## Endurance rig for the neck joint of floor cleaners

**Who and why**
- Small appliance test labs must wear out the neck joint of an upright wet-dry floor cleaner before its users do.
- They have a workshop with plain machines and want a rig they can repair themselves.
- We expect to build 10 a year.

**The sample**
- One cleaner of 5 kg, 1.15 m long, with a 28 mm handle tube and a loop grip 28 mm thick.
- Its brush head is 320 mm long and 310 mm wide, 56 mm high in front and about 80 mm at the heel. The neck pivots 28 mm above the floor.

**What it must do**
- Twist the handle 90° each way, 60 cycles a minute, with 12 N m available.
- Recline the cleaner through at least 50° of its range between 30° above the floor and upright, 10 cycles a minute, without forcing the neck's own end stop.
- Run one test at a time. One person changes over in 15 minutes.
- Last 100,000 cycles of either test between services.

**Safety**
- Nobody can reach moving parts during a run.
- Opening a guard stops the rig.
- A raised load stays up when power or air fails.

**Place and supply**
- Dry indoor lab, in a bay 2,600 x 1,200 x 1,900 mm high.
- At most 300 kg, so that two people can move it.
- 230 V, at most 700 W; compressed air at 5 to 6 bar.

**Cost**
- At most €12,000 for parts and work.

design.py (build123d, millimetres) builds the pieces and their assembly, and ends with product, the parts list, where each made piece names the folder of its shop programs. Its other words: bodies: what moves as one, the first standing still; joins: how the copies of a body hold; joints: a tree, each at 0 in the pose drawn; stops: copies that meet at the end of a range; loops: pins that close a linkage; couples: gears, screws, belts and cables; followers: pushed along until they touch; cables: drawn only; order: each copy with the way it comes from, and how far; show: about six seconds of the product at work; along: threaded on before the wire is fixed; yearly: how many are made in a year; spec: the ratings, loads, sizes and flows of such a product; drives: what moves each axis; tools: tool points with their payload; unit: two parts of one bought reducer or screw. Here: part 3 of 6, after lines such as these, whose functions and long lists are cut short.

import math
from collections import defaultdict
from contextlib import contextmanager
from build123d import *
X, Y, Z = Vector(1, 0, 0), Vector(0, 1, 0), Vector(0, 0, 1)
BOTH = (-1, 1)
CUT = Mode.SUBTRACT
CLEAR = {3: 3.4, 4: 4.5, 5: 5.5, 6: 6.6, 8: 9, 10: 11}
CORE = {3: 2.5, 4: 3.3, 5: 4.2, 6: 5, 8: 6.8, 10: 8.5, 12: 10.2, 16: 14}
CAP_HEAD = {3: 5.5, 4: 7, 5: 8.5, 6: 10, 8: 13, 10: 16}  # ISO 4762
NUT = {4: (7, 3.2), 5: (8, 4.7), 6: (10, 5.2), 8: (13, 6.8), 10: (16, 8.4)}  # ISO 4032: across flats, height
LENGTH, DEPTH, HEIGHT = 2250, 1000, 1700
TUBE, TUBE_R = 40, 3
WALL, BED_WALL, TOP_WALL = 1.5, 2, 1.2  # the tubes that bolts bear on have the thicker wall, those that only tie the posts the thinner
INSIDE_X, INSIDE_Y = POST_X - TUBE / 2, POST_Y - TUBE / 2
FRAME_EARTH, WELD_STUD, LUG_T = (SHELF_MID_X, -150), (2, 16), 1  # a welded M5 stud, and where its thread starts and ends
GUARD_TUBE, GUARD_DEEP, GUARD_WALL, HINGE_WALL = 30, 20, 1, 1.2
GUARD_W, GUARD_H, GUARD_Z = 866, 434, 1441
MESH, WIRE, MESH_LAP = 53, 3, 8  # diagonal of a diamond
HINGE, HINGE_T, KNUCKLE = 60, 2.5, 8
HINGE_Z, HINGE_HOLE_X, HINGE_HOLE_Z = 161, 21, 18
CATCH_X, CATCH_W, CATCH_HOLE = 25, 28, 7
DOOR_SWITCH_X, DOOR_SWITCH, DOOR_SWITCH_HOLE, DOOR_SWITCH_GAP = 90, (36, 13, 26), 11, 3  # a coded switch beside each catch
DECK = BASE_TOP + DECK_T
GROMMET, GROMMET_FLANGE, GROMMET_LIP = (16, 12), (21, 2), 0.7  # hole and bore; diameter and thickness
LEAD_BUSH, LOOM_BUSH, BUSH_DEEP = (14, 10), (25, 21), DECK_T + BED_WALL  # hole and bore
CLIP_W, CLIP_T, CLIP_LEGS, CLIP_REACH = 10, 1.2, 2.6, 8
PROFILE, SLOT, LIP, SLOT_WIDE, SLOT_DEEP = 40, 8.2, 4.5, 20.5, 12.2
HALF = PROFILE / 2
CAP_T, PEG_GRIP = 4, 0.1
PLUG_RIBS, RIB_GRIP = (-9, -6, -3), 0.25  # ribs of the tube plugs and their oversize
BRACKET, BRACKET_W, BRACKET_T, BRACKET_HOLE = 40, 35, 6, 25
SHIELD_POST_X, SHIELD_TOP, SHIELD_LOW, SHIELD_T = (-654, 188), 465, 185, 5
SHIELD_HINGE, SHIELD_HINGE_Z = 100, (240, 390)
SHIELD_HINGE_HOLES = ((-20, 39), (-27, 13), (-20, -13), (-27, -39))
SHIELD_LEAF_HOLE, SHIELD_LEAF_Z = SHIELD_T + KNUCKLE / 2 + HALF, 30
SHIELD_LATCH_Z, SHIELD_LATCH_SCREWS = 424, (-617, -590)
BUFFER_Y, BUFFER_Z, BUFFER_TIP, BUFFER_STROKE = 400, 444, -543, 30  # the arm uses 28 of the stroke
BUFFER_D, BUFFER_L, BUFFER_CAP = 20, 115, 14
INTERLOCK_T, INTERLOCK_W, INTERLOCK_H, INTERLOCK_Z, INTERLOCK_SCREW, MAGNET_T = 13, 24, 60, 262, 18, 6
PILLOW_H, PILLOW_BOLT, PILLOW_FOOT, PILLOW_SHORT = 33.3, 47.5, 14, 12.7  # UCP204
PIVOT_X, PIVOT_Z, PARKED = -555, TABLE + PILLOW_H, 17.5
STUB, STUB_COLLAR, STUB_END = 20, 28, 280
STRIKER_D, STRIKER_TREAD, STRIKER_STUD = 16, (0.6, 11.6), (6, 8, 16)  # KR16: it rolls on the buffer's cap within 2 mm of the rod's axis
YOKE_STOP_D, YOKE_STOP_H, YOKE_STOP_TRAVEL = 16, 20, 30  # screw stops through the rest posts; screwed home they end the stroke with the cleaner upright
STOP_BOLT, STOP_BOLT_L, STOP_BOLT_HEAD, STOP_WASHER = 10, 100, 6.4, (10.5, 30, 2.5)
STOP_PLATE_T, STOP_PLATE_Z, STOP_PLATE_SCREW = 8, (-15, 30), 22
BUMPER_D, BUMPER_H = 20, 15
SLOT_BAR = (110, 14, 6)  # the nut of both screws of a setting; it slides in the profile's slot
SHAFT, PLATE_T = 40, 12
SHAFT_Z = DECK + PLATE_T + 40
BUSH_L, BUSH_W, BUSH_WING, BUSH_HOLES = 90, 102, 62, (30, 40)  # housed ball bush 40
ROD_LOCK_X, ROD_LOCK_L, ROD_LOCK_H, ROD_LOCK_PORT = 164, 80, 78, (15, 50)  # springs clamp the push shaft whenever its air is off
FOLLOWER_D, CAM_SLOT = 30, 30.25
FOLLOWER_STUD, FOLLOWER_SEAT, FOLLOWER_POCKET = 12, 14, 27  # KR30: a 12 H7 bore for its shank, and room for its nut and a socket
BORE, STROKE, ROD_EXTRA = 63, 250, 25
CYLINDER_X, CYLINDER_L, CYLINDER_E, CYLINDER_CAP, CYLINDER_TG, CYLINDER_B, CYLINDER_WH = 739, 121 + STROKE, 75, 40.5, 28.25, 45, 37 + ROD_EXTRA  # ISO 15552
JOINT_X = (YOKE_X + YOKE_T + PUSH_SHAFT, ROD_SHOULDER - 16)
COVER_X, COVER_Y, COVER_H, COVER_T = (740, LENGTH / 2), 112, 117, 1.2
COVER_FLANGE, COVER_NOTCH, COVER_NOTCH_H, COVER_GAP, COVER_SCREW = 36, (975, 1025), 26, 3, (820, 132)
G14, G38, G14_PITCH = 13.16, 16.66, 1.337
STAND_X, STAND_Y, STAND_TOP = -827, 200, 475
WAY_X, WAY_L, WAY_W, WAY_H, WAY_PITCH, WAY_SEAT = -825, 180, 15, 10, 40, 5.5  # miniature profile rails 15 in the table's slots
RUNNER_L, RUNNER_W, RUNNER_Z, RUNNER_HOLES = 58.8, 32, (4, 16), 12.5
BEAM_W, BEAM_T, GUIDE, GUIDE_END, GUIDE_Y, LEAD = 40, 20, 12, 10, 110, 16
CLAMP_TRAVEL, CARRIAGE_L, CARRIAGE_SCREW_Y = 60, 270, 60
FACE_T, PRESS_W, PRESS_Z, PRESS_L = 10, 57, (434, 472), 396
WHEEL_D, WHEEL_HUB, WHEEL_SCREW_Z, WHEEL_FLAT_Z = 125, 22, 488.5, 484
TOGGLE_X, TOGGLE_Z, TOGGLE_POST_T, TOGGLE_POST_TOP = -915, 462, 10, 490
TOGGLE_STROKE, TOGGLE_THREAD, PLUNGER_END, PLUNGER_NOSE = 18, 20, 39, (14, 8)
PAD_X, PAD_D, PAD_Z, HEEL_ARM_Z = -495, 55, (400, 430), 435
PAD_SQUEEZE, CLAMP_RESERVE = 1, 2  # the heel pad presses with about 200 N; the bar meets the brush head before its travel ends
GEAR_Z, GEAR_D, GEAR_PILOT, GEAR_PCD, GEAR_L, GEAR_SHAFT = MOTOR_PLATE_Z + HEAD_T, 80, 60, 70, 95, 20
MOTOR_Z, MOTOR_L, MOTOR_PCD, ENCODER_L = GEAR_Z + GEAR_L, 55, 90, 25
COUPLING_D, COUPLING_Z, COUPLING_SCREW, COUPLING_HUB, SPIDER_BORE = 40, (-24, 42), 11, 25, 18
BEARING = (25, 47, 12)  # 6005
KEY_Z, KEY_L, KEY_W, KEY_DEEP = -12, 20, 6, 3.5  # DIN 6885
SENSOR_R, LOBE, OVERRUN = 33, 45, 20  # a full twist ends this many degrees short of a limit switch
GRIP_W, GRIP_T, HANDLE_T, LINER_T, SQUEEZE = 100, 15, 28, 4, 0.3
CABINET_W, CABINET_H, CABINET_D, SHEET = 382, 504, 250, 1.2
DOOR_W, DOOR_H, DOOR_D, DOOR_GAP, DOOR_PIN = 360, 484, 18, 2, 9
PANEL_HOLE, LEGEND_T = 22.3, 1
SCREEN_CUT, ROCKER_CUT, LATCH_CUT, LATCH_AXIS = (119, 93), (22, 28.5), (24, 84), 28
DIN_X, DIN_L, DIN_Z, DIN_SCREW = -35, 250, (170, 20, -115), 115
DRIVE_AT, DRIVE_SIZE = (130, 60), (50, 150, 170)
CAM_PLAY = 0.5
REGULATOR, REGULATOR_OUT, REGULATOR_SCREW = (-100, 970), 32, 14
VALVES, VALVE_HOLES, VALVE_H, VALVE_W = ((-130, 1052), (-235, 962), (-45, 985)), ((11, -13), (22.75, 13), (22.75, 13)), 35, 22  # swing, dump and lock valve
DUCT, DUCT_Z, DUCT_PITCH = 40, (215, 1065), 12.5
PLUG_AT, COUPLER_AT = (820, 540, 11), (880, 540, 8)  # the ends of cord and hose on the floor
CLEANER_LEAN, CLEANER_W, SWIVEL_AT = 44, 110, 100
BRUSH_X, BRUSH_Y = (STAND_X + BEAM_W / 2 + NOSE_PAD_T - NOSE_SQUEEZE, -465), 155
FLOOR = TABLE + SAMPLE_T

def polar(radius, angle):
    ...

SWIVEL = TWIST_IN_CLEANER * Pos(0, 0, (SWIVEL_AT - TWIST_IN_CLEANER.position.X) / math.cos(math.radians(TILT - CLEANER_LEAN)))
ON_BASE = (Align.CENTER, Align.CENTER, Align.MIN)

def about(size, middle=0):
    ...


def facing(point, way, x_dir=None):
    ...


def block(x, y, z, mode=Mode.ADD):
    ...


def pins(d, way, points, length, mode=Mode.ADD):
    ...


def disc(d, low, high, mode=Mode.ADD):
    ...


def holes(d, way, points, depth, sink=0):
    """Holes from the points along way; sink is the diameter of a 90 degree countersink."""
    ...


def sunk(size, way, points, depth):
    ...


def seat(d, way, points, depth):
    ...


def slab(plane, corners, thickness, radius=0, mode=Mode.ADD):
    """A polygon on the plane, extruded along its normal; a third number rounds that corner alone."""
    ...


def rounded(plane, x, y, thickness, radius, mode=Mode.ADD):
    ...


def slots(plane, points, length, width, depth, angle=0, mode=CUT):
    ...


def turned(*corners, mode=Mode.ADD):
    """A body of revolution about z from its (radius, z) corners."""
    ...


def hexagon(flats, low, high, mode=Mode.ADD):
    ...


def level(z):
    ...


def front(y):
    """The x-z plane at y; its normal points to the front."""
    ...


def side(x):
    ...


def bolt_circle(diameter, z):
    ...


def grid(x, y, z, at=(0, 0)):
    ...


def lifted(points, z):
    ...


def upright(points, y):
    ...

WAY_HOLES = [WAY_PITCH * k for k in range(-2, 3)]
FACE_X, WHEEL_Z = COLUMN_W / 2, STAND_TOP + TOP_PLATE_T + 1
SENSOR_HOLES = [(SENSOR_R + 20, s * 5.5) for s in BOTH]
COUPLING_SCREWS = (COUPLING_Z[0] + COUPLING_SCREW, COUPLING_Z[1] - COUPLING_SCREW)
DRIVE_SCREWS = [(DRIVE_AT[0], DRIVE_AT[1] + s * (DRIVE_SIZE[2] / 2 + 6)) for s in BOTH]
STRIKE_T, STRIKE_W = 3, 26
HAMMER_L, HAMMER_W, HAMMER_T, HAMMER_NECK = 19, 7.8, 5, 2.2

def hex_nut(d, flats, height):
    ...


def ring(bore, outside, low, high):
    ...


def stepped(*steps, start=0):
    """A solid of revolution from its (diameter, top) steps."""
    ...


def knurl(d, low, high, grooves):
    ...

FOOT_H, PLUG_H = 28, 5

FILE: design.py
def make_castor_wheel():
    with BuildPart() as wheel:
        turned((4.1, -15.5), (10, -15.5), (10, -9), (28, -9), (30, -12.5), (34.5, -12.5), (37.5, -8), (37.5, 8), (34.5, 12.5), (30, 12.5), (28, 9), (10, 9), (10, 15.5), (4.1, 15.5))
    return wheel.part


def make_foot_stud():
    with BuildPart() as stud:
        hexagon(17, -7, 0)
        stepped((12, 100), start=-14)
    return stud.part


def make_foot_base():
    with BuildPart() as base:
        turned((0, -FOOT_H), (40, -FOOT_H), (40, 5 - FOOT_H), (12, -10), (6, -10), (6, -14), (0, -14))
    return base.part


def make_tube_plug():
    inside = TUBE - 2 * WALL
    with BuildPart() as plug:
        rounded(level(0), about(TUBE), about(TUBE), PLUG_H, 4)
        rounded(level(-13), about(inside - 0.4), about(inside - 0.4), 13, TUBE_R - WALL)
        for z in PLUG_RIBS:
            rounded(level(z), about(inside + RIB_GRIP), about(inside + RIB_GRIP), 1, TUBE_R - WALL)
        rounded(level(-13), about(inside - 3), about(inside - 3), 13, 1, CUT)
    return plug.part


def make_profile_cap():
    with BuildPart() as cap:
        rounded(level(0), about(PROFILE), about(PROFILE), CAP_T, 2)
        disc(CORE[8] + PEG_GRIP, -10, 0)
    return cap.part


def make_corner_bracket():
    b, t = BRACKET, BRACKET_T
    with BuildPart() as bracket:
        slab(front(BRACKET_W / 2), [(0, 0), (b, 0), (b, t), (t, b), (0, b)], BRACKET_W)
        block((t, b), about(BRACKET_W - 6), (t, b), CUT)
        holes(CLEAR[6], Z, [(BRACKET_HOLE, 0, 0)], t)
        holes(CLEAR[6], X, [(0, 0, BRACKET_HOLE)], t)
    return bracket.part


def trimmed(corners, way, limit):
    """What is left of a polygon up to the limit along way."""
    kept = []
    for a, b in zip(corners, corners[1:] + corners[:1]):
        over_a, over_b = a.dot(way) - limit, b.dot(way) - limit
        if over_a < 0:
            kept.append(a)
        if over_a * over_b < 0:
            kept.append(a + (b - a) * (over_a / (over_a - over_b)))
    return kept


def mesh_panel(width):
    """Diamond mesh with a selvedge wire, in the x-z plane from y = 0 back."""
    w, h, r = width / 2 - GUARD_TUBE + MESH_LAP, GUARD_H / 2 - GUARD_TUBE + MESH_LAP, MESH / 2 - WIRE / math.sqrt(2)
    across, up, openings = round(2 * w / MESH) + 1, round(2 * h / MESH) + 1, []
    for x, z in [(i * MESH / 2, j * MESH / 2) for i in range(-across, across + 1) for j in range(-up, up + 1) if (i + j) % 2]:
        corners = [Vector(x + r, 0, z), Vector(x, 0, z + r), Vector(x - r, 0, z), Vector(x, 0, z - r)]
        for way, edge in ((X, w), (-X, w), (Z, h), (-Z, h)):
            corners = trimmed(corners, way, edge - WIRE)
        if corners:
            openings.append(Wire.make_polygon(corners))
    extrude(Face(Wire.make_polygon([(-w, 0, -h), (w, 0, -h), (w, 0, h), (-w, 0, h)]), openings), amount=WIRE, dir=Y, clean=False)


def make_door_mesh():
    with BuildPart() as mesh:
        mesh_panel(GUARD_W)
    return mesh.part


def make_end_mesh():
    with BuildPart() as mesh:
        mesh_panel(2 * INSIDE_Y)
    return mesh.part


def hinge_leaf(length, reach, moving):
    """A leaf that seats on y = KNUCKLE / 2 and runs toward +x (reach > 0) or -x; the fixed one holds the pin."""
    step = length / 5
    block((0, reach), (KNUCKLE / 2 - HINGE_T, KNUCKLE / 2), about(length))
    disc(KNUCKLE, *about(length))
    for k in (-2, 0, 2) if moving else (-1, 1):
        disc(KNUCKLE + 1, *about(step + 0.2, k * step), CUT)
    disc(4.1 if moving else 4, *about(length), CUT if moving else Mode.ADD)


def make_guard_hinge_leaf(moving):
    s = 1 if moving else -1
    with BuildPart() as leaf:
        hinge_leaf(HINGE, s * HINGE / 2, moving)
        sunk(4, Y, [(s * HINGE_HOLE_X, KNUCKLE / 2 - HINGE_T, z * HINGE_HOLE_Z) for z in BOTH], HINGE_T)
    return leaf.part


def make_shield_leaf(hand):
    with BuildPart() as leaf:
        hinge_leaf(SHIELD_HINGE, 36, True)
        sunk(4, Y, [(-x, KNUCKLE / 2 - HINGE_T, hand * z) for x, z in SHIELD_HINGE_HOLES], HINGE_T)
    return leaf.part


def make_shield_post_leaf():
    with BuildPart() as leaf:
        hinge_leaf(SHIELD_HINGE, SHIELD_LEAF_HOLE + 9, False)
        holes(CLEAR[6], Y, [(SHIELD_LEAF_HOLE, 0, s * SHIELD_LEAF_Z) for s in BOTH], KNUCKLE)
    return leaf.part


def make_door_catch():
    """On the top rail's inner face; the nose reaches under the rail to the door, at -y."""
    low = -TUBE / 2
    with BuildPart() as catch:
        slab(front(6), [(-CATCH_W / 2, low - 20, 9), (CATCH_W / 2, low - 20, 9), (CATCH_W / 2, 14, 3), (-CATCH_W / 2, 14, 3)], 6)
        block(about(16), (GUARD_DEEP - TUBE, 0), (low - 18, low - 1))
        holes(CLEAR[4], Y, [(s * CATCH_HOLE, 0, 0) for s in BOTH], 6)
    return catch.part


SWITCH_SEAT = 6


def switch_case(depth, z):
    """Its back on y = 0, its screws at z = 0."""
    rounded(front(depth), about(DOOR_SWITCH[0]), z, depth, 2)
    holes(CLEAR[4], Y, [(s * DOOR_SWITCH_HOLE, 0, 0) for s in BOTH], depth)
    holes(9, Y, [(s * DOOR_SWITCH_HOLE, SWITCH_SEAT, 0) for s in BOTH], depth)


def make_door_switch():
    _, depth, height = DOOR_SWITCH
    with BuildPart() as switch:  # on the top rail's inner face; it senses downward
        switch_case(depth, (-TUBE / 2, height - TUBE / 2))
    return switch.part


DOOR_MAGNET_Z = (GUARD_H - GUARD_TUBE) / 2


def make_door_magnet():
    with BuildPart() as magnet:  # on the door's upper rail, above the mesh; its spacer brings it under the switch
        switch_case(TUBE - GUARD_DEEP + DOOR_SWITCH[1], (MESH_LAP + 1 - GUARD_TUBE / 2, HEIGHT - TUBE - DOOR_SWITCH_GAP - GUARD_Z - DOOR_MAGNET_Z))
    return magnet.part


def make_grommet(wall):
    (hole, bore), (flange, t) = GROMMET, GROMMET_FLANGE
    with BuildPart() as grommet:  # its cone lets it be pushed into a closed tube
        turned((bore / 2, -wall - 2 * t), (hole / 2 - 1, -wall - 2 * t), (hole / 2 + GROMMET_LIP, -wall), (hole / 2, -wall), (hole / 2, 0), (flange / 2, 0), (flange / 2, t), (bore / 2, t))
        fillet(grommet.edges().group_by(Axis.Z)[-1], 0.4 * t)
    return grommet.part


def make_cable_bush(size):
    hole, bore = size
    with BuildPart() as bush:
        stepped((hole + RIB_GRIP, 0), (hole + 4, 2), start=-BUSH_DEEP)
        disc(bore, -BUSH_DEEP, 2, CUT)
    return bush.part


def make_cable_clip(d):
    """Its screw on the z axis; the cable runs along y, on the -x side."""
    x, z = -CLIP_REACH - d / 2, CLIP_T + d / 2
    with BuildPart() as clip:
        slab(level(0), [(x, -CLIP_W / 2), (CLIP_W / 2, -CLIP_W / 2, 4), (CLIP_W / 2, CLIP_W / 2, 4), (x, CLIP_W / 2)], CLIP_LEGS)
        pins(2 * z, Y, [(x, -CLIP_W / 2, z)], CLIP_W)
        holes(d, Y, [(x, -CLIP_W / 2, z)], CLIP_W)
        block((x, CLIP_W), about(CLIP_W), (CLIP_T, CLIP_LEGS - CLIP_T), CUT)
        disc(4.4, 0, CLIP_LEGS, CUT)
    return clip.part


LATCH_BODY, LATCH_THROW, KEEPER_T = (SHIELD_LATCH_SCREWS[0] - 18, SHIELD_LATCH_SCREWS[1] + 12), 3, 6


def make_draw_latch():
    """From the shield's outer face along +z; x as in the frame."""
    left, right = LATCH_BODY
    with BuildPart() as latch:
        slab(front(14), [(left, 0), (right, 0), (right, 7, 2), (right - 10, 14, 6), (left, 14, 4)], 28)
        block((left + 7 - LATCH_THROW, left + 10), about(28), (3.95, 7.05), CUT)
        holes(4, Z, [(x, 0, 0) for x in SHIELD_LATCH_SCREWS], 9)
    return latch.part

def make_latch_bail():
    nose = SHIELD_POST_X[0] - HALF - KEEPER_T
    with BuildPart() as bail:
        rounded(level(4), (nose - 3, LATCH_BODY[0] + 10), about(34.2), 3, 5)
        block((nose, LATCH_BODY[0] + 7), about(28.2), (4, 7), CUT)
    return bail.part


def make_latch_keeper():
    """On the post's left face: y along it from the slot toward the shield, z away from it."""
    reach = HALF + SHIELD_T
    with BuildPart() as keeper:
        slab(side(-11), [(-12, 0), (reach + 12, 0), (reach + 12, KEEPER_T + 2), (reach + 7.2, KEEPER_T + 2), (reach + 7.2, KEEPER_T), (-12, KEEPER_T, 3)], 22)
        holes(CLEAR[6], Z, [(0, 0, 0)], KEEPER_T)
    return keeper.part


def make_buffer_body():
    with BuildPart() as body:  # M20 x 1.5, its front face at z = 0
        stepped((14, 6 - BUFFER_L), (BUFFER_D, 0), start=-BUFFER_L)
        disc(6.1, -BUFFER_STROKE - 12, 0, CUT)
    return body.part


def make_buffer_rod():
    with BuildPart() as rod:
        disc(6, -12, BUFFER_STROKE)
    return rod.part


def make_buffer_cap():
    with BuildPart() as cap:
        disc(18, BUFFER_STROKE, BUFFER_STROKE + BUFFER_CAP)
        fillet(cap.edges(), 3)
    return cap.part


def make_rubber_bumper():
    with BuildPart() as bumper:
        stepped((6, 0), (BUMPER_D, BUMPER_H), start=-14)
    return bumper.part


def make_yoke_stop():
    with BuildPart() as stop:
        disc(YOKE_STOP_D, STOP_BOLT_HEAD, YOKE_STOP_H - STOP_PLATE_T)
    return stop.part


def make_stop_bolt():
    with BuildPart() as bolt:
        disc(STOP_BOLT, -STOP_BOLT_L, 0)
        hexagon(NUT[STOP_BOLT][0] + 1, 0, STOP_BOLT_HEAD)
    return bolt.part


INTERLOCK_SEAT = 6


def make_shield_switch():
    with BuildPart() as switch:
        rounded(level(0), about(INTERLOCK_H), about(INTERLOCK_W), INTERLOCK_T, 2)
        holes(CLEAR[6], Z, [(s * INTERLOCK_SCREW, 0, 0) for s in BOTH], INTERLOCK_T)
        holes(12, Z, [(s * INTERLOCK_SCREW, 0, INTERLOCK_SEAT) for s in BOTH], INTERLOCK_T)
    return switch.part


def make_shield_magnet():
    with BuildPart() as magnet:
        rounded(level(0), about(INTERLOCK_H), about(INTERLOCK_T), MAGNET_T, 1)
    return magnet.part


def make_edge_trim():
    with BuildPart() as trim:  # on the edge of the cover's notch
        block(about(COVER_NOTCH[1] - COVER_NOTCH[0]), about(COVER_T + 3), (-1.5, 7))
        block(about(COVER_NOTCH[1] - COVER_NOTCH[0]), about(COVER_T - 0.06), (0, 7), CUT)
    return trim.part


# ---------------------------------------------------------------- bearings, guides and the air cylinder

PILLOW_SEAT, PILLOW_RIM, PILLOW_NIPPLE = 47, 28.2, Pos(0, 0, PILLOW_H) * Rot(0, 40, 0)
GRUBS, GRUB_Z = [Vector(*polar(1, a)) for a in (-60, 60)], 14.5


def make_pillow_block():
    with BuildPart() as housing:
        rounded(level(0), about(127), about(38), PILLOW_FOOT, 11)
        slab(front(11), [(-35.5, 7), (35.5, 7), (31.7, PILLOW_H), (-31.7, PILLOW_H)], 22)
        pins(63.4, Y, [(0, -11, PILLOW_H)], 22)
        with Locations(PILLOW_NIPPLE):
            Cylinder(3.5, 40, align=ON_BASE)
        holes(PILLOW_SEAT, Y, [(0, -13, PILLOW_H)], 26)
        pins(PILLOW_SEAT, Y, [(0, -8.5, PILLOW_H)], 17)  # outer ring and seals
        holes(PILLOW_RIM + 0.1, Y, [(0, -13, PILLOW_H)], 26)
        slots(level(0), [(s * PILLOW_BOLT, 0) for s in BOTH], 18, 13, PILLOW_FOOT)
    return housing.part


def make_pillow_ring():
    with BuildPart() as inner:
        ring(STUB, PILLOW_RIM, -PILLOW_SHORT, 31 - PILLOW_SHORT)
        for way in GRUBS:
            holes(6, way, [Z * GRUB_Z + way * 9], 6)
    return inner.part


def make_nipple_cap():
    with BuildPart() as cap:
        disc(10, 34, 44)
        fillet(cap.edges().group_by(Axis.Z)[-1], 3)
        disc(7, 34, 40, CUT)
    return cap.part


def make_ball_bush():
    centre, half = SHAFT_Z - DECK - PLATE_T, [(BUSH_W / 2, 0), (BUSH_W / 2, BUSH_WING), (27, BUSH_WING), (21, 78)]
    with BuildPart() as bush:
        slab(side(-BUSH_L / 2), half + [(-y, z) for y, z in reversed(half)], BUSH_L)
        for s in BOTH:
            holes(60, X * -s, [(s * BUSH_L / 2, 0, centre)], 5)
        holes(SHAFT + 0.04, X, [(-BUSH_L / 2, 0, centre)], BUSH_L)
        holes(8.7, Z, grid(*BUSH_HOLES, 0), BUSH_WING)
    return bush.part


def way_section(length, play, mode):
    w, waist = WAY_W / 2 + play, 6.3 + play
    half = [(w, -play), (w, 4.5), (waist, 5.8), (waist, 6.8), (w, 8), (w, WAY_H + play)]
    slab(side(-length / 2), half + [(-y, z) for y, z in reversed(half)], length, mode=mode)


def make_stand_rail():
    with BuildPart() as rail:
        way_section(WAY_L, 0, Mode.ADD)
        holes(3.5, Z, [(x, 0, 0) for x in WAY_HOLES], WAY_H)
        holes(6, Z, [(x, 0, WAY_SEAT) for x in WAY_HOLES], WAY_H)
    return rail.part


def make_stand_carriage():
    low, high = RUNNER_Z
    with BuildPart() as runner:
        block(about(43.4), about(RUNNER_W), RUNNER_Z)
        block(about(RUNNER_L), about(RUNNER_W - 1), (low, high - 0.6))  # end caps
        way_section(RUNNER_L, 0.15, CUT)
        holes(3, -Z, grid(RUNNER_HOLES, RUNNER_HOLES, high), 4)
    return runner.part


def make_flanged_bush(size):
    bore, outside, length, flange, t = size
    with BuildPart() as bush:
        turned((bore / 2 + 0.02, t - length), (outside / 2, t - length), (outside / 2, 0), (flange / 2, 0), (flange / 2, t), (bore / 2 + 0.02, t))
    return bush.part


def make_bearing_inner_ring():
    with BuildPart() as inner:
        ring(BEARING[0], 32, 0, BEARING[2])
    return inner.part


def make_bearing_outer_ring():
    with BuildPart() as outer:
        turned((16.05, 0.3), (20.5, 0.3), (20.5, 0), (BEARING[1] / 2, 0), (BEARING[1] / 2, BEARING[2]), (20.5, BEARING[2]), (20.5, BEARING[2] - 0.3), (16.05, BEARING[2] - 0.3))
    return outer.part


def make_cam_follower():
    with BuildPart() as follower:  # KR30, its stud toward -z
        stepped((FOLLOWER_STUD, 0), (21, 1), (FOLLOWER_D, 15), start=-25)
        hexagon(6, 10, 15, CUT)
    return follower.part


def make_striker_roller():
    (d, _, length), (near, far) = STRIKER_STUD, STRIKER_TREAD
    with BuildPart() as follower:  # KR16, its stud toward -z
        stepped((d, 0), (12, near), (STRIKER_D, far), (12, far + near), start=-length)
        hexagon(4, far - 3, far + near, CUT)
    return follower.part


def make_rod_lock():
    centre, (x, z) = SHAFT_Z - DECK - PLATE_T, ROD_LOCK_PORT
    with BuildPart() as lock:
        rounded(side(-ROD_LOCK_L / 2), about(BUSH_W), (0, ROD_LOCK_H), ROD_LOCK_L, 2)
        seat(SHAFT + 0.1, X, [(-ROD_LOCK_L / 2, 0, centre)], ROD_LOCK_L)
        holes(CLEAR[8], Z, grid(*BUSH_HOLES, 0), BUSH_WING)
        holes(CAP_HEAD[8] + 2, Z, grid(*BUSH_HOLES, BUSH_WING), ROD_LOCK_H)
        holes(G14, Y, [(x, -BUSH_W / 2, z)], 10)
    return lock.part


PORT_Z = (-CYLINDER_CAP / 2, CYLINDER_CAP / 2 - CYLINDER_L)
BARREL = CYLINDER_E - 3


def make_cylinder_body():
    with BuildPart() as body:
        for z in (-CYLINDER_CAP, -CYLINDER_L):
            rounded(level(z), about(CYLINDER_E), about(CYLINDER_E), CYLINDER_CAP, 7.5)
        with BuildSketch(level(-CYLINDER_CAP)):
            RectangleRounded(BARREL, BARREL, 8)
            with PolarLocations(BARREL / 2, 4):
                Rectangle(6, 5.2, mode=CUT)  # sensor slots
            Circle(BORE / 2, mode=CUT)
        extrude(amount=2 * CYLINDER_CAP - CYLINDER_L)
        disc(CYLINDER_B, 0, 27)
        disc(CYLINDER_B, -CYLINDER_L - 4, -CYLINDER_L)
        disc(20.2, -CYLINDER_CAP, 27, CUT)
        holes(8, -Z, grid(CYLINDER_TG, CYLINDER_TG, 0), 16)
        holes(8, Z, grid(CYLINDER_TG, CYLINDER_TG, -CYLINDER_L), 16)
        holes(G38, -Y, [(0, CYLINDER_E / 2, z) for z in PORT_Z], 10)
        holes(6, -Y, [(19.5, CYLINDER_E / 2, z) for z in PORT_Z], 2)  # cushion screws
    return body.part


def make_cylinder_rod():
    piston = CYLINDER_CAP - CYLINDER_L + 0.1
    with BuildPart() as rod:  # as it stands when drawn in
        stepped((BORE - 0.2, -CYLINDER_CAP - STROKE - 0.1), (20, CYLINDER_WH), (16, CYLINDER_WH + 32), start=piston)
        for s in BOTH:
            block((s * 8.5, s * 11), about(20), (CYLINDER_WH - 7, CYLINDER_WH), CUT)
    return rod.part


def make_floating_joint():
    length = JOINT_X[1] - JOINT_X[0]
    with BuildPart() as joint:
        stepped((16, 14), (38, 44), (30, 50), start=-22)
        hexagon(24, 50, length)
        holes(5, -Y, [(0, 19, 36)], 2)  # the socket of its locking screw
        holes(16, -Z, [(0, 0, length)], 20)
    return joint.part


def make_reed_switch():
    with BuildPart() as switch:
        block(about(28), about(5.2), (-3, 2))
    return switch.part


ELBOW_H, ELBOW_OUT, ELBOW_PITCH, HOSE = 15.5, 23.5, 15, 8


def make_elbow(throttle=False, outlets=1):
    levels = [ELBOW_H + ELBOW_PITCH * k for k in range(outlets)]
    with BuildPart() as elbow:
        disc(G38 if throttle else G14, -7, 0)
        hexagon(19 if throttle else 17, 0, 6)
        stepped((14, levels[-1] + ELBOW_PITCH / 2), *[(5, 34), (10, 39)] * throttle, start=6)
        pins(14, X, [(0, 0, z) for z in levels], ELBOW_OUT)
        holes(HOSE + 0.1, -X, [(ELBOW_OUT, 0, z) for z in levels], 18)
        disc(6, -7, levels[-1], CUT)
        holes(6, X, [(0, 0, z) for z in levels], 8)
    return elbow.part


# ---------------------------------------------------------------- clamp fittings

TOGGLE, TOGGLE_PINS, TOGGLE_KNEE = Pos(TOGGLE_X, 0, TOGGLE_Z), (-38, -68), (-93, -1.5)
TOGGLE_REACH, TOGGLE_GRIP_AT = STAND_X - BEAM_W / 2 - TOGGLE_X, facing((-70, 0, -40), (-0.1, 0, -1))
PLUNGER_THREAD, SPINDLE_THREAD = 30, (-46, -19)


def make_handwheel():
    r = WHEEL_D / 2
    with BuildPart() as wheel:
        turned((GUIDE / 2, 0), (17, 0), (17, 10), (r - 14, 12), (r - 14, 18), (22, 16), (22, WHEEL_HUB), (GUIDE / 2, WHEEL_HUB))
        with Locations((0, 0, 17)):
            Torus(r - 9, 9)
        holes(5, -X, [(17, 0, WHEEL_SCREW_Z - WHEEL_Z)], 12)
        with Locations(Rot(0, 0, -45) * Pos(r - 9, 0, 17)):
            Cone(9, 10.5, 68, align=ON_BASE)
    return wheel.part


def make_toggle_clamp():
    """Push-pull clamp along x, seated on x = 0."""
    with BuildPart() as body:
        pins(16, X, [(0, 0, 0)], TOGGLE_THREAD)
        pins(28, -X, [(0, 0, 0)], 14)
        pins(20, -X, [(0, 0, 0)], 44)
        pins(6, Y, [(TOGGLE_PINS[0], -15, 0)], 30)
        holes(10.1, X, [(-44, 0, 0)], 80)
    return body.part


def make_toggle_plunger():
    tail = TOGGLE_PINS[1] - 6
    with BuildPart() as plunger:
        pins(10, X, [(tail, 0, 0)], PLUNGER_END - tail)
        holes(6, -X, [(PLUNGER_END, 0, 0)], PLUNGER_THREAD)
        pins(5, Y, [(TOGGLE_PINS[1], -9.5, 0)], 19)
    return plunger.part


def make_toggle_spindle():
    (d, t), (start, end) = PLUNGER_NOSE, SPINDLE_THREAD
    with BuildPart() as spindle:  # it sets the clamp's force, 6 mm either way; its face at z = 0
        stepped((6, end), (8, -t), (d, 0), start=start)
        hexagon(10, end, end + 4)
    return spindle.part


def make_toggle_link():
    root, knee = Vector(TOGGLE_PINS[0], 0), Vector(TOGGLE_KNEE)
    with BuildPart() as link:  # two straps and their rivet, which lies a little past the dead point
        for y in (-10.1, 13.1):
            slots(front(y), [(root + knee) / 2], (root - knee).length + 20, 20, 3, math.degrees(math.atan2(-knee.Y, root.X - knee.X)), Mode.ADD)
        pins(6, Y, upright([TOGGLE_KNEE], -15), 30)
        holes(6.1, Y, [(root.X, -15, 0)], 30)
    return link.part


def make_toggle_lever():
    with BuildPart() as lever:
        slab(front(10), [(-101, 8, 7), (-60, 8, 7), (-61, -38, 3), (-78, -38, 3), (-82, -14), (-101, -11, 7)], 20)
        block((-110, -50), about(10.2), (-16, 10), CUT)
        with Locations(TOGGLE_GRIP_AT * Pos(0, 0, -5)):
            Cylinder(5, 65, align=ON_BASE)
        holes(5.1, Y, [(TOGGLE_PINS[1], -10, 0)], 20)
        holes(6.1, Y, upright([TOGGLE_KNEE], -10), 20)
    return lever.part


def make_toggle_grip():
    with BuildPart() as grip:
        turned((0, 0), (8, 0), (10, 6), *[(11 + 1.5 * (k % 2), 14 + 8 * k) for k in range(9)], (8, 86), (0, 88))
        disc(10, 0, 60, CUT)
    return grip.part


def make_photo_sensor():
    with BuildPart() as sensor:  # M12 x 1, it looks toward +z
        stepped((9, -42), (12, 8), start=-50)
    return sensor.part


# ---------------------------------------------------------------- servo motor, gearhead and coupling, in the head's coordinates

RING_Z, INPUT_T, SUN, PLANET, MOTOR_SHAFT, MOTOR_PILOT, MOTOR_FLANGE_T = (GEAR_Z + 32, GEAR_Z + 56), 14, 7, 28, 19, 70, 8
GEAR_SHAFT_END, GEAR_KEY_Z, SUN_SCREW_Z = 20, 32, MOTOR_Z - 22
ENCODER_Z = MOTOR_Z + MOTOR_L
MOTOR_LEADS = [(GEAR_D / 2 + 9, s * 16, ENCODER_Z + 4) for s in BOTH]


def make_gearhead_output_housing():
    with BuildPart() as housing:
        stepped((GEAR_PILOT, GEAR_Z), (GEAR_D, RING_Z[0]), start=GEAR_Z - 3)
        disc(25.1, GEAR_Z - 3, RING_Z[0], CUT)
        disc(60, RING_Z[0] - 9, RING_Z[0], CUT)
        holes(6, Z, bolt_circle(GEAR_PCD, GEAR_Z), 12)
    return housing.part


def make_gearhead_ring():
    with BuildPart() as gear:
        ring(SUN + 2 * PLANET, GEAR_D, *RING_Z)
    return gear.part


def make_gearhead_input_housing():
    with BuildPart() as housing:
        disc(GEAR_D, RING_Z[1], MOTOR_Z)
        rounded(level(MOTOR_Z - INPUT_T), about(GEAR_D), about(GEAR_D), INPUT_T, 8)
        disc(36, RING_Z[1], MOTOR_Z, CUT)
        disc(MOTOR_PILOT + 0.02, MOTOR_Z - 4, MOTOR_Z, CUT)
        holes(5, -Z, bolt_circle(MOTOR_PCD, MOTOR_Z), INPUT_T)
        holes(8, -Y, [(0, GEAR_D / 2, SUN_SCREW_Z)], 24)  # for the key
    return housing.part


def make_gearhead_carrier():
    with BuildPart() as carrier:  # with its three planets
        stepped((GEAR_SHAFT - 0.02, GEAR_Z - 4), (25, RING_Z[0] - 8.8), (58, RING_Z[0] + 2), start=GEAR_SHAFT_END)
        pins(PLANET - 0.4, Z, [(*polar((SUN + PLANET) / 2, 120 * k), RING_Z[0] + 2) for k in range(3)], 18)
        slots(side(GEAR_SHAFT / 2 - KEY_DEEP), [(0, GEAR_KEY_Z)], 22, 6, 6, 90, Mode.ADD)
    return carrier.part


def make_gearhead_sun():
    with BuildPart() as sun:  # its hub takes the motor shaft
        stepped((SUN, RING_Z[1] + 1), (35.8, MOTOR_Z - 6), start=RING_Z[0] + 3)
        disc(MOTOR_SHAFT, MOTOR_Z - 35, MOTOR_Z, CUT)
        holes(5, -Y, [(0, 18, SUN_SCREW_Z)], 9)
    return sun.part


def motor_case(low, high):
    rounded(level(low), about(GEAR_D), about(GEAR_D), high - low, 8)
    for i in BOTH:
        for j in BOTH:
            rounded(level(max(low, MOTOR_Z + MOTOR_FLANGE_T)), (i * 26, i * 50), (j * 26, j * 50), MOTOR_L, 5, CUT)


def make_servo_stator():
    with BuildPart() as stator:
        motor_case(MOTOR_Z, ENCODER_Z)
        disc(MOTOR_PILOT, MOTOR_Z - 3, MOTOR_Z)
        disc(MOTOR_SHAFT + 0.1, MOTOR_Z - 3, ENCODER_Z, CUT)
        disc(41, MOTOR_Z + 11, ENCODER_Z - 9, CUT)
        holes(CLEAR[5], Z, bolt_circle(MOTOR_PCD, MOTOR_Z), MOTOR_FLANGE_T)
    return stator.part


def make_servo_rotor():
    with BuildPart() as rotor:  # shaft, magnets and encoder disc
        stepped((MOTOR_SHAFT, MOTOR_Z + 11.2), (40, ENCODER_Z - 9.2), (MOTOR_SHAFT, ENCODER_Z + 6), (36, ENCODER_Z + 8), start=MOTOR_Z - 35)
    return rotor.part


def make_servo_encoder():
    with BuildPart() as cap:
        motor_case(ENCODER_Z, ENCODER_Z + ENCODER_L)
        disc(60, ENCODER_Z, ENCODER_Z + ENCODER_L - 3, CUT)
        for x, y, z in MOTOR_LEADS:  # keyed plugs
            block((GEAR_D / 2, x + 7), about(18, y), (z, z + 19))
    return cap.part


def make_coupling():
    middle = sum(COUPLING_Z) / 2
    with BuildPart() as coupling:
        ring(GEAR_SHAFT, COUPLING_D, *COUPLING_Z)
        for z in (middle - 7, middle + 7):  # the jaws' gaps, filled by the spider
            turned((18, z - 1), (21, z - 1), (21, z + 1), (18, z + 1), mode=CUT)
        block((0, GEAR_SHAFT / 2 + 2.8), about(6), COUPLING_Z, CUT)
        ring(SPIDER_BORE, 30, COUPLING_Z[0] + COUPLING_HUB + 2, COUPLING_Z[1] - COUPLING_HUB - 2)  # the spider
        holes(5, Y, [(0, -COUPLING_D / 2, z) for z in COUPLING_SCREWS], 11)
    return coupling.part


SENSOR_L, SENSOR_H = 28, 10


def make_limit_sensor():
    with BuildPart() as sensor:
        rounded(level(0), (SENSOR_R, SENSOR_R + SENSOR_L), about(17), SENSOR_H, 1)
        holes(CLEAR[3], Z, lifted(SENSOR_HOLES, 0), SENSOR_H)
    return sensor.part


# ---------------------------------------------------------------- electric and air units; those on the door face +z

PANEL_THREAD, BEHIND = 22, -SHEET - LEGEND_T
RAIL_W, RAIL_H = 35, 7.5
WAYS, WAY_STEP = 42, 5.2
MODULES = {  # rail, left edge, width, height, depth, terminals in a row
    "Circuit breaker": (0, -140, 36, 85, 70, 4), "Power supply": (0, -98, 55, 90, 100, 6), "Contactor": (0, -35, 45, 75, 80, 5), "Safety relay": (0, 18, 45, 99, 110, 5),
    "PLC": (1, -140, 130, 90, 75, 16), "Terminal blocks": (2, -144, WAYS * WAY_STEP, 50, 45, WAYS)}
INNER_DUCT = (25, 40)


def make_lamp_body():
    with BuildPart() as body:
        stepped((20, -27), (PANEL_THREAD, 0), (29, 3), start=-42)
        disc(25, 1, 2, CUT)
        disc(23, 2, 3, CUT)
    return body.part


def make_lamp_lens():
    with BuildPart() as lens:
        stepped((25, 2), (23, 3), (27, 12), start=1)
        fillet(lens.edges().group_by(Axis.Z)[-1], 3)
    return lens.part


def make_panel_nut():
    with BuildPart() as nut:
        ring(PANEL_THREAD, 29, BEHIND - 5, BEHIND)
    return nut.part


def make_button_barrel():
    with BuildPart() as barrel:
        stepped((PANEL_THREAD, 0), (29.5, 11), start=-22)
        chamfer(barrel.edges().group_by(Axis.Z)[-1], 1.5)
        disc(23.2, 3, 11, CUT)
        disc(25.2, 3, 5, CUT)
    return barrel.part


def make_button_cap():
    with BuildPart() as cap:
        stepped((25, 5), (23, 11.5), start=3)
    return cap.part


def make_mushroom_head():
    with BuildPart() as head:
        stepped((25, 5), (23, 25), (40, 39), start=3)
        fillet(head.edges().group_by(Axis.Z)[-1], 5)
    return head.part


def make_contact_block():
    with BuildPart() as contacts:  # with the ring nut that holds it
        disc(29, -22, BEHIND)
        block(about(30), about(40), (-52, -22))
        disc(PANEL_THREAD, -22, BEHIND, CUT)
    return contacts.part


def make_rocker_housing():
    w, h = ROCKER_CUT[0] - 0.2, ROCKER_CUT[1] - 0.2
    with BuildPart() as housing:
        rounded(level(0), about(25), about(31), 2, 1)
        block(about(w), about(h), (-ROCKER_BACK, 0))
        for s in BOTH:  # sprung barbs
            slab(side(-4), [(s * h / 2, -SHEET), (s * (h / 2 + 0.6), -SHEET), (s * h / 2, -8)], 8)
            block(about(w), (s * (h / 2 - 1), s * (h / 2 - 2.2)), (-14, 0), CUT)
        block(about(18), about(23), (-3, 2), CUT)
    return housing.part


def make_rocker():
    with BuildPart() as rocker:
        slab(side(-8.9), [(-11.4, -3), (11.4, -3), (11.4, 3), (0, 3.5), (-11.4, 7)], 17.8)
    return rocker.part


ROCKER_BACK, BOOT_BACK = 17, 28


def make_rocker_boot():
    w, h = ROCKER_CUT[0] - 0.2, ROCKER_CUT[1] - 0.2
    with BuildPart() as boot:  # stretched over the rocker's tabs
        block(about(w + 3), about(h + 3), (-BOOT_BACK, -9))
        block(about(w - 1.2), about(h - 1.6), (1.5 - BOOT_BACK, -9), CUT)
        holes(5.2, Z, [(s * 5, 0, -BOOT_BACK) for s in BOTH], 2)
    return boot.part


GLASS = (about(95), about(54, 3))


def make_touch_panel():
    with BuildPart() as panel:
        rounded(level(0), about(128), about(102), 5, 4)
        block(about(SCREEN_CUT[0] - 1), about(SCREEN_CUT[1] - 1), (-32, 0))
        block(*GLASS, (3, 5), CUT)
    return panel.part


def make_touch_glass():
    with BuildPart() as glass:
        block(*GLASS, (3, 4))
    return glass.part


def rear_clamp(cut_out, rim):
    block(about(cut_out[0] + 2 * rim), about(cut_out[1] + 2 * rim), (-SHEET - 6, -SHEET))
    block(about(cut_out[0] - 1), about(cut_out[1] - 1), (-SHEET - 6, -SHEET), CUT)


def make_touch_panel_clamp():
    with BuildPart() as clamp:
        rear_clamp(SCREEN_CUT, 5)
    return clamp.part


def make_latch_housing():
    with BuildPart() as housing:
        rounded(level(0), about(28), about(96), 3, 2)
        block(about(LATCH_CUT[0] - 1), about(LATCH_CUT[1] - 1), (-DOOR_D - STRIKE_T, 0))
        holes(10.1, -Z, [(0, LATCH_AXIS, 3)], 30)
    return housing.part


def make_latch_clamp():
    with BuildPart() as clamp:
        rear_clamp(LATCH_CUT, 4)
    return clamp.part


def make_latch_handle():
    with BuildPart() as handle:
        slots(level(3.1), [(0, -5)], 86, 19, 5, 90, Mode.ADD)
        pins(10, -Z, [(0, LATCH_AXIS, 3.1)], DOOR_D + STRIKE_T + CAM_PLAY + 7)
    return handle.part


def make_latch_cam():
    with BuildPart() as cam:
        slots(level(-DOOR_D - STRIKE_T - CAM_PLAY - 3), [(-18.5, LATCH_AXIS)], 56, 19, 3, mode=Mode.ADD)
        holes(10, -Z, [(0, LATCH_AXIS, 0)], 30)
    return cam.part


def make_din_rail():
    half = [(12.5, 1), (12.5, RAIL_H), (RAIL_W / 2, RAIL_H), (RAIL_W / 2, RAIL_H - 1), (13.5, RAIL_H - 1), (13.5, 0)]
    with BuildPart() as rail:  # EN 60715
        slab(side(-DIN_L / 2), half + [(-y, z) for y, z in reversed(half)], DIN_L)
        holes(CLEAR[4], Z, [(s * DIN_SCREW, 0, 0) for s in BOTH], 1)
    return rail.part


def make_module(name):
    _, left, w, h, depth, count = MODULES[name]
    lip = RAIL_H - 1
    half = [(RAIL_W / 2, RAIL_H), (RAIL_W / 2, lip), (RAIL_W / 2 - 0.6, lip), (RAIL_W / 2, lip - 2), (RAIL_W / 2 + 1.5, lip - 2), (RAIL_W / 2 + 1.5, RAIL_H), (h / 2, RAIL_H),
            (h / 2, 0.7 * depth), (h / 2 - 14, 0.7 * depth), (h / 2 - 14, depth)]
    with BuildPart() as module:
        slab(side(left), half + [(-y, z) for y, z in reversed(half)], w)
        holes(min(5, w / count - 1.7), -Z, [(left + w * (k + 0.5) / count, s * (h / 2 - 7), 0.7 * depth) for k in range(count) for s in BOTH], 4)  # terminal screws
    return module.part


def slotted_duct(length, w, h):
    """Along x, its back on z = 0."""
    block(about(length), about(w), (0, h))
    block(about(length), about(w - 3), (1.5, h), CUT)
    with Locations((0, 0, h / 2 + 2)), GridLocations(DUCT_PITCH, 0, int(length / DUCT_PITCH) - 1, 1):
        Box(6, w + 2, h - 14, mode=CUT)


def make_cabinet_duct():
    with BuildPart() as duct:
        slotted_duct(DIN_L, *INNER_DUCT)
        holes(CLEAR[4], Z, [(s * DIN_SCREW, 0, 0) for s in BOTH], 2)
    return duct.part


def make_post_duct():
    with BuildPart() as duct:
        slotted_duct(DUCT_Z[1] - DUCT_Z[0], DUCT, DUCT)
        block(about(DUCT_Z[1] - DUCT_Z[0]), about(DUCT), (DUCT - 1.5, DUCT))  # lid
    return duct.part


def make_servo_drive():
    w, depth, h = DRIVE_SIZE
    with BuildPart() as drive:
        block(about(w), about(h + 24), (0, 3))
        block(about(w), about(h), (0, depth))
        with Locations((w / 2, 0, 44)), GridLocations(0, 12, 1, 13):
            Box(24, 7, 70, mode=CUT)  # heat sink
        block(about(32), (52, 68), (depth - 1, depth), CUT)  # display
        for y in (-50, -5, 30):
            block((-20, -6), about(26, y), (depth, depth + 10))  # plugs
        holes(CLEAR[4], Z, [(0, z - DRIVE_AT[1], 0) for x, z in DRIVE_SCREWS], 3)
    return drive.part


def make_earth_lug(d):
    with BuildPart() as lug:
        disc(2 * d, 0, LUG_T)
        block(about(5), (-16, -2), (0, LUG_T))
        block(about(5), (-16, -8), (0, 4))
        disc(d + 0.3, 0, LUG_T, CUT)
    return lug.part


def make_mains_plug():
    with BuildPart() as plug:  # GB 2099, 10 A; the cord comes from -y
        rounded(front(48), about(34), about(2 * PLUG_AT[2]), 28, 8)
        pins(12, Y, [(0, 0, 0)], 20)
    return plug.part


def make_plug_pins():
    with BuildPart() as blades:
        block(about(26), (48, 49), about(19))
        for x, z, lean, length in ((0, 5.5, 0, 21), (-6.85, -5, 30, 18), (6.85, -5, -30, 18)):
            with Locations(Pos(x, 49 + length / 2, z) * Rot(0, lean, 0)):
                Box(1.5, length, 6.4)
    return blades.part


def make_hose_coupler():
    with BuildPart() as coupler:  # the plug of a quick coupling
        stepped((2 * COUPLER_AT[2], 24), (13, 32), (10, 35), (13, 38), (11, 45))
        disc(7, 0, 45, CUT)
    return coupler.part


def make_cable_clamp():
    with BuildPart() as clamp:  # behind the door and behind the cabinet
        block(about(52), about(14), (-SHEET - 10, -SHEET))
        block(about(42), about(14), (-SHEET - 7.6, -SHEET - 2.4), CUT)
    return clamp.part


GLAND_H, LARGE_GLAND_H = 25, 27


def make_gland():
    with BuildPart() as gland:
        stepped((16, 0), (15.2, 5.5), (21.2, 19), start=-8)
        turned((0, 19), (10.6, 19), (10, 21), (7.6, GLAND_H), (0, GLAND_H))
        hexagon(19, 0, 3.5)
        disc(10, -8, GLAND_H, CUT)
    return gland.part


def make_large_gland():
    with BuildPart() as gland:  # its seal has a hole for each lead
        stepped((20, 0), (21.2, 7.5), (24, 19), start=-8)
        turned((0, 19), (12, 19), (11, 23), (7.7, LARGE_GLAND_H), (0, LARGE_GLAND_H))
        hexagon(25, 0, 6.5)
        hexagon(25, 7.5, 17)
        disc(13, -8, LARGE_GLAND_H, CUT)
    return gland.part


def make_large_gland_nut():
    with BuildPart() as nut:
        hex_nut(20, 26, 6)
    return nut.part


REGULATOR_W, GAUGE_D, GAUGE_Z, G18, G18_PITCH = 40, 42, 6, 9.73, 0.907


def make_regulator():
    """Upright about z, its ports along y, the air plate at +x."""
    half = REGULATOR_W / 2
    with BuildPart() as body:
        rounded(level(-28), about(REGULATOR_W), about(REGULATOR_W), 52, 5)
        stepped((34, 36), (30, 74), start=24)
        knurl(30, 44, 74, 18)
        block((0, REGULATOR_OUT), about(REGULATOR_W), about(16))
        disc(30, -28, -20, CUT)
        holes(G18, X, [(-half, 0, GAUGE_Z)], 8)
        holes(4, -X, [(REGULATOR_OUT, s * REGULATOR_SCREW, 0) for s in BOTH], 10)
        for s in BOTH:
            holes(G14, Y * -s, [(0, s * half, 0)], 10)
    return body.part


def make_regulator_bowl():
    with BuildPart() as bowl:
        turned((3, -68), (10, -68), (15, -60), (15, -20), (13, -20), (13, -59), (9, -64), (3, -64))
    return bowl.part


def make_lubricator():
    half = REGULATOR_W / 2
    with BuildPart() as body:
        rounded(level(-28), about(REGULATOR_W), about(REGULATOR_W), 40, 5)
        stepped((18, 16), (13, 28), start=12)  # sight dome
        pins(9, Z, [(12, -12, 12)], 5)  # filler plug
        pins(G14, Y, [(0, half, 0)], 8)  # nipple in the regulator's outlet
        disc(30, -28, -20, CUT)
        holes(G14, Y, [(0, -half, 0)], 10)
    return body.part


def make_lubricator_bowl():
    with BuildPart() as bowl:
        turned((0, -68), (10, -68), (15, -60), (15, -20), (13, -20), (13, -59), (9, -64), (0, -64))
    return bowl.part


def make_regulator_drain():
    with BuildPart() as drain:
        stepped((12, -68), (6, -64), start=-82)
        pins(12, -Y, [(0, 0, -76)], 26)
    return drain.part


def make_gauge():
    with BuildPart() as gauge:
        stepped((G18, 0), (14, 5), (GAUGE_D, 29), start=-7)
        disc(GAUGE_D - 4, 27, 29, CUT)
    return gauge.part


def make_gauge_dial():
    with BuildPart() as dial:
        disc(GAUGE_D - 4, 27, 28)
    return dial.part


VALVE_NAMES = ("Swing valve", "Dump valve", "Lock valve")
VALVE_SIZES = [  # body length, coil ends, upper ports, lower ports, exhausts
    (87, BOTH, (-11.25, 11.25), (0,), (-19.5, 19.5)), *[(54.5, (1,), (0,), (-9.75,), (9.75,))] * 2]
COIL, PILOT = 29, 14


def make_valve_body(k):
    length, coils, upper, lower, exhausts = VALVE_SIZES[k]
    with BuildPart() as body:
        block(about(length), about(VALVE_H), (0, VALVE_W))
        holes(4.3, Z, [(s * VALVE_HOLES[k][0], VALVE_HOLES[k][1], 0) for s in BOTH], VALVE_W)
        holes(G14, -Y, [(x, VALVE_H / 2, VALVE_W / 2) for x in upper], 10)
        holes(G14, Y, [(x, -VALVE_H / 2, VALVE_W / 2) for x in lower], 10)
        for x in exhausts:
            holes(G18, Y, [(x, -VALVE_H / 2, VALVE_W / 2)], 10)
    return body.part


def make_valve_coil():
    top = VALVE_H / 2 - 1
    with BuildPart() as coil:  # pilot block, coil and plug, from the body's end toward +x
        block((0, PILOT), about(VALVE_H - 1), about(VALVE_W - 0.6))
        block((PILOT, PILOT + COIL), (top - COIL, top + 26), about(VALVE_W - 1))
        pins(15, X, [(PILOT + COIL, y, 0) for y in (top - COIL / 2, top + 15)], 8)
    return coil.part


def make_silencer():
    with BuildPart() as silencer:
        turned((0, -6), (G18 / 2, -6), (G18 / 2, 0), (6, 0), (6, 5), (4, 18), (0, 18))
    return silencer.part


# ---------------------------------------------------------------- the cleaner under test

NECK_W, NECK_D, NECK_PIN, POD_Y = 60, 56, 12, 85
BRUSH_TOP, HEEL_TOP = PRESS_Z[0] - CLAMP_TRAVEL + CLAMP_RESERVE, PAD_Z[0] + PAD_SQUEEZE
BRUSH_WHEEL = (-590, FLOOR + 33)
TANK_TOP, TANK_END, TUBE_D, TUBE_Z, TUBE_END = 28, 450, 28, 52, 930
SHELL = [(252, TANK_TOP), (292, 70, 30), (618, 70, 8), (622, 36, 30), (560, -64, 50), (TANK_END, -64), (TANK_END - 6, -40), (472, TANK_TOP)]
SHELL_WINDOWS = [[(600, 42), (616, 36), (607, 8), (587, -19), (579, 13)], [(562, -12), (572, -36), (548, -58), (470, -57), (470, -44), (530, -43)]]
LOOP = [(TUBE_END, TUBE_Z + 14), (979, 76, 60), (1048, 114, 18), (1076, 84, 40), (1116, -24, 34), (1054, -50, 30), (952, 38, 30), (TUBE_END, TUBE_Z - 14)]
LOOP_HOLE = [(978, 50, 9), (1044, 76, 14), (1082, -16, 14), (1050, -24, 14)]
TAG_AT, TAG_Y, TAG_LEAN, TAG_STRING = (162, 972), -60, 25, (150, 1063.5)


def make_brush_head():
    nose, heel = BRUSH_X
    with BuildPart() as head:
        slab(front(BRUSH_Y), [(nose, FLOOR, 6), (heel, FLOOR, 6), (heel, HEEL_TOP, 4), (heel - 60, HEEL_TOP, 20), (-580, 380, 30), (-640, 392, 60), (-720, BRUSH_TOP), (nose, BRUSH_TOP, 16)], 2 * BRUSH_Y)
        block((-610, heel), about(2 * POD_Y), (FLOOR, HEEL_TOP), CUT)
        for s in BOTH:
            block((-620, PIVOT_X + 20), (s * (NECK_W / 2 + 0.2), s * (NECK_W / 2 + 12)), (FLOOR, PIVOT_Z + 20))
            block((-630, -552), (s * (POD_Y + 12), s * (POD_Y + 34)), (FLOOR, HEEL_TOP), CUT)  # wheel wells
        pins(NECK_PIN, Y, [(PIVOT_X, -NECK_W / 2 - 1, PIVOT_Z)], NECK_W + 2)
        block((-700, -655), about(40), (376, HEEL_TOP), CUT)
        block((-632, -600), about(NECK_W + 0.4), (PIVOT_Z, HEEL_TOP), CUT)  # for the neck's catch
    return head.part


def make_brush_wheel():
    with BuildPart() as wheel:
        disc(2 * (BRUSH_WHEEL[1] - FLOOR), *about(22))
        fillet(wheel.edges(), 4)
    return wheel.part


def make_brush_release():
    with BuildPart() as button:
        slab(front(20), [(-700, 376), (-655, 376), (-655, 392, 3), (-700, 383, 3)], 40)
    return button.part


def make_cleaner_neck():
    with BuildPart() as neck:
        pins(NECK_D - 4, Y, [(0, -NECK_W / 2, 0)], NECK_W)
        slab(front(NECK_W / 2), [(0, -22), (46, -56, 20), (110, -62), (110, 2), (62, 8, 10), (44, 62, 6), (30, 62, 6), (0, 24)], NECK_W)  # with its catch
        with Locations(SWIVEL):
            Box(200, 200, 100, align=ON_BASE, mode=CUT)
            Cylinder(20, 20, align=ON_BASE)
        holes(NECK_PIN + 0.1, Y, [(0, -NECK_W / 2, 0)], NECK_W)
    return neck.part


def body_section(x, width, low, high, radius):
    with BuildSketch(side(x)) as section:
        with Locations((0, (low + high) / 2)):
            RectangleRounded(width, high - low, radius)
    return section.sketch

def make_cleaner_tank():
    with BuildPart() as tank:
        loft([body_section(x, w, low, TANK_TOP, 13) for x, w, low in ((90, 84, -60), (150, CLEANER_W, -66), (254, CLEANER_W, -72), (287, CLEANER_W, -62), (480, CLEANER_W, -62))], ruled=True)
        slab(front(CLEANER_W), [(TANK_END, -80), *SHELL[-3:], (500, TANK_TOP), (500, -80)], 2 * CLEANER_W, mode=CUT)
        with Locations(SWIVEL * Pos(0, 0, 0.1)):
            Box(300, 300, 100, align=(Align.CENTER, Align.CENTER, Align.MAX), mode=CUT)
            Cylinder(20.05, 20, align=ON_BASE, mode=CUT)
    return tank.part


def shell_blank():
    slab(front(CLEANER_W / 2), SHELL, CLEANER_W)
    extrude(body_section(240, CLEANER_W, -64, 70, 20), amount=400, mode=Mode.INTERSECT)


def make_cleaner_shell():
    with BuildPart() as shell:
        shell_blank()
        for window in SHELL_WINDOWS:
            slab(front(CLEANER_W), window, 2 * CLEANER_W, 4, CUT)
        holes(TUBE_D, X, [(560, 0, TUBE_Z)], 80)
    return shell.part


def make_cleaner_grille(k):
    with BuildPart() as grille:
        shell_blank()
        slab(front(CLEANER_W), SHELL_WINDOWS[k], 2 * CLEANER_W, 4, Mode.INTERSECT)
        holes(TUBE_D, X, [(560, 0, TUBE_Z)], 80)
    return grille.part


def make_cleaner_display():
    with BuildPart() as strip:
        rounded(level(70), (308, 606), about(56), 4, 20)
    return strip.part


def make_cleaner_handle():
    with BuildPart() as handle:
        slab(front(HANDLE_T / 2), LOOP, HANDLE_T)
        slab(front(HANDLE_T / 2), LOOP_HOLE, HANDLE_T, mode=CUT)
        fillet([e for f in handle.faces().filter_by(Plane.XZ) for e in f.edges() if e.center().X > TUBE_END + 1], 7)
        pins(TUBE_D - 1, X, [(560, 0, TUBE_Z)], TUBE_END - 560)
        pins(TUBE_D, X, [(560, 0, TUBE_Z)], TUBE_END - 561)  # a seam parts tube and loop
    return handle.part


def make_hang_tag():
    (x, z), (over_x, over_z), y = TAG_AT, TAG_STRING, HANDLE_T / 2 + 1
    string = [Vector(p) for p in ((x, TAG_Y, z), (over_x + 3, TAG_Y, over_z - 40), (over_x, -y, over_z - 26), (over_x, -y, over_z), (over_x, y, over_z),
                                  (over_x, y, over_z - 26), (over_x, -y, over_z - 26))]
    with BuildPart() as tag:  # with the string round the handle
        rounded(Plane(origin=string[0], x_dir=upright([polar(1, -TAG_LEAN)], 0)[0], z_dir=-Y), about(56), (-108, 8), 0.5, 5)
        for a, b in zip(string, string[1:]):
            with Locations(facing((a + b) / 2, b - a)):
                Box(1, 1, (b - a).length + 1)
    return tag.part


# ---------------------------------------------------------------- where each copy sits, in the order of assembly

PLACES, BODIES, JOINS, ORDER, FASTENERS = defaultdict(list), defaultdict(list, frame=[]), [], [], {}
FRAMES, CARRIERS, BENCHES = [Location()], ["frame"], [ORDER]
HERE = Location()
STANDARDS = {"Cap screw": "ISO4762", "Countersunk screw": "ISO10642", "Button screw": "ISO7380", "Set screw": "ISO4026"}


@contextmanager
def on(frame=HERE, body=None):
    """What is placed inside lies in this frame and moves with this body."""
    FRAMES.append(FRAMES[-1] * frame)
    CARRIERS.append(body or CARRIERS[-1])
    yield
    FRAMES.pop()
    CARRIERS.pop()


@contextmanager
def bench(name, *moves):
    """What is placed inside is built aside, and goes in as one."""
    BENCHES.append([])
    yield
    steps = BENCHES.pop()
    BENCHES[-1].append({"group": name, "steps": steps})
    step(["@" + name], *moves)


def spot(point, frame=None):
    return [round(c, 4) for c in ((frame or FRAMES[-1]) * Pos(point)).position]


def heading(way, frame=None):
    return [round(c, 6) for c in ((frame or FRAMES[-1]) * Pos(way)).position - (frame or FRAMES[-1]).position]


def step(copies, *moves, **more):
    """The moves lead from the copies' place outward."""
    way = {"path": [heading(m) for m in moves]} if moves[1:] else {"from": heading(moves[0].normalized()), "travel": round(moves[0].length, 1)} if moves else {}
    BENCHES[-1].append({"put": copies, **way, **more})


def place(name, where=HERE, body=None):
    PLACES[name].append(FRAMES[-1] * where)
    BODIES[body or CARRIERS[-1]].append(copy := f"{name}-{len(PLACES[name])}")
    return copy


def put(name, where=HERE, *moves, body=None, **joins):
    """One copy, or a list of places, as one step; joins such as weld=[copies] hold for each."""
    copies = [place(name, w, body) for w in (where if isinstance(where, list) else [where])]
    step(copies, *moves)
    JOINS.extend([copy, other, kind] for kind, others in joins.items() for other in others for copy in copies)
    return copies


def unit(parts, *moves, at=HERE, **joins):
    """The parts of a bought unit, as names or (name, place, body); joins hold for the first."""
    with on(at):
        copies = [place(*(part if isinstance(part, tuple) else (part,))) for part in parts]
    step(copies, *moves)
    JOINS.extend([copies[0], other, kind] for kind, others in joins.items() for other in others)
    return copies


def screws(kind, d, length, way, points, body=None, singly=False, clear=0, then=()):
    """Screws that point along way, their heads seated at the points; they come from clear away, after the moves in then."""
    name = f"{kind} screw M{d}x{length}"
    FASTENERS[name] = f"{STANDARDS[kind + ' screw']} M{d}x{length}"
    for batch in [[p] for p in points] if singly else [points]:
        put(name, [facing(p, -way) for p in batch], way * -(clear or length + 2), *then, body=body)


def nuts(name, way, points, travel=20):
    return put(name, [facing(p, way) for p in points], way * travel)


def hammer_nuts(points, normal, slot):
    """Dropped into the slot under the points of a profile's face, and turned."""
    for p in points:
        step([place("Hammer nut", facing(Vector(p) - normal * LIP, normal, slot))], normal * 15, turn={"at": spot(p), "axis": heading(normal), "angle": 90})


def bracket(corner, along, up, under=0, free=False):
    """A cast bracket in the corner of two profiles; its foot may instead take a screw of length under, or stay free."""
    foot, back = Vector(corner) + along * BRACKET_HOLE, Vector(corner) + up * BRACKET_HOLE
    hammer_nuts([back], along, up)
    if not (under or free):
        hammer_nuts([foot], up, along)
    copies = put("Corner bracket", facing(corner, up, along), (along + up) * 15)
    screws("Cap", 6, 16, -along, [back + along * BRACKET_T], clear=BRACKET)
    if not free:
        screws("Cap", 6, under or 16, -up, [foot + up * BRACKET_T], clear=BRACKET + 10)
    return copies


def slot_stop(point, normal, slot):
    """A hammer nut that a set screw jams in the slot: it marks the end of a setting."""
    hammer_nuts([point], normal, slot)
    screws("Set", 6, 10, -normal, [Vector(point) + normal * (10 - SLOT_DEEP)])


def slot_bar(point, way, travel, to_end, body):
    """Under the point of a profile's upper face; it is set along way between two stops, and comes in from that end."""
    reach = (SLOT_BAR[0] + HAMMER_W) / 2
    slot_stop(Vector(point) - way * reach, Z, way)
    put("Slot bar", facing(Vector(point) - Z * LIP, Z, way), way * (to_end + reach), body=body)
    slot_stop(Vector(point) + way * (reach + travel), Z, way)


def cap(profile_copy, point, way, x_dir=None):
    put("Profile cap", facing(point, way, x_dir), way * 15, press=profile_copy)


def copies(name, piece):
    return [where * piece for where in PLACES[name]]


TURNED_ROUND = {-1: HERE, 1: Rot(0, 0, 180)}  # for the front and the rear
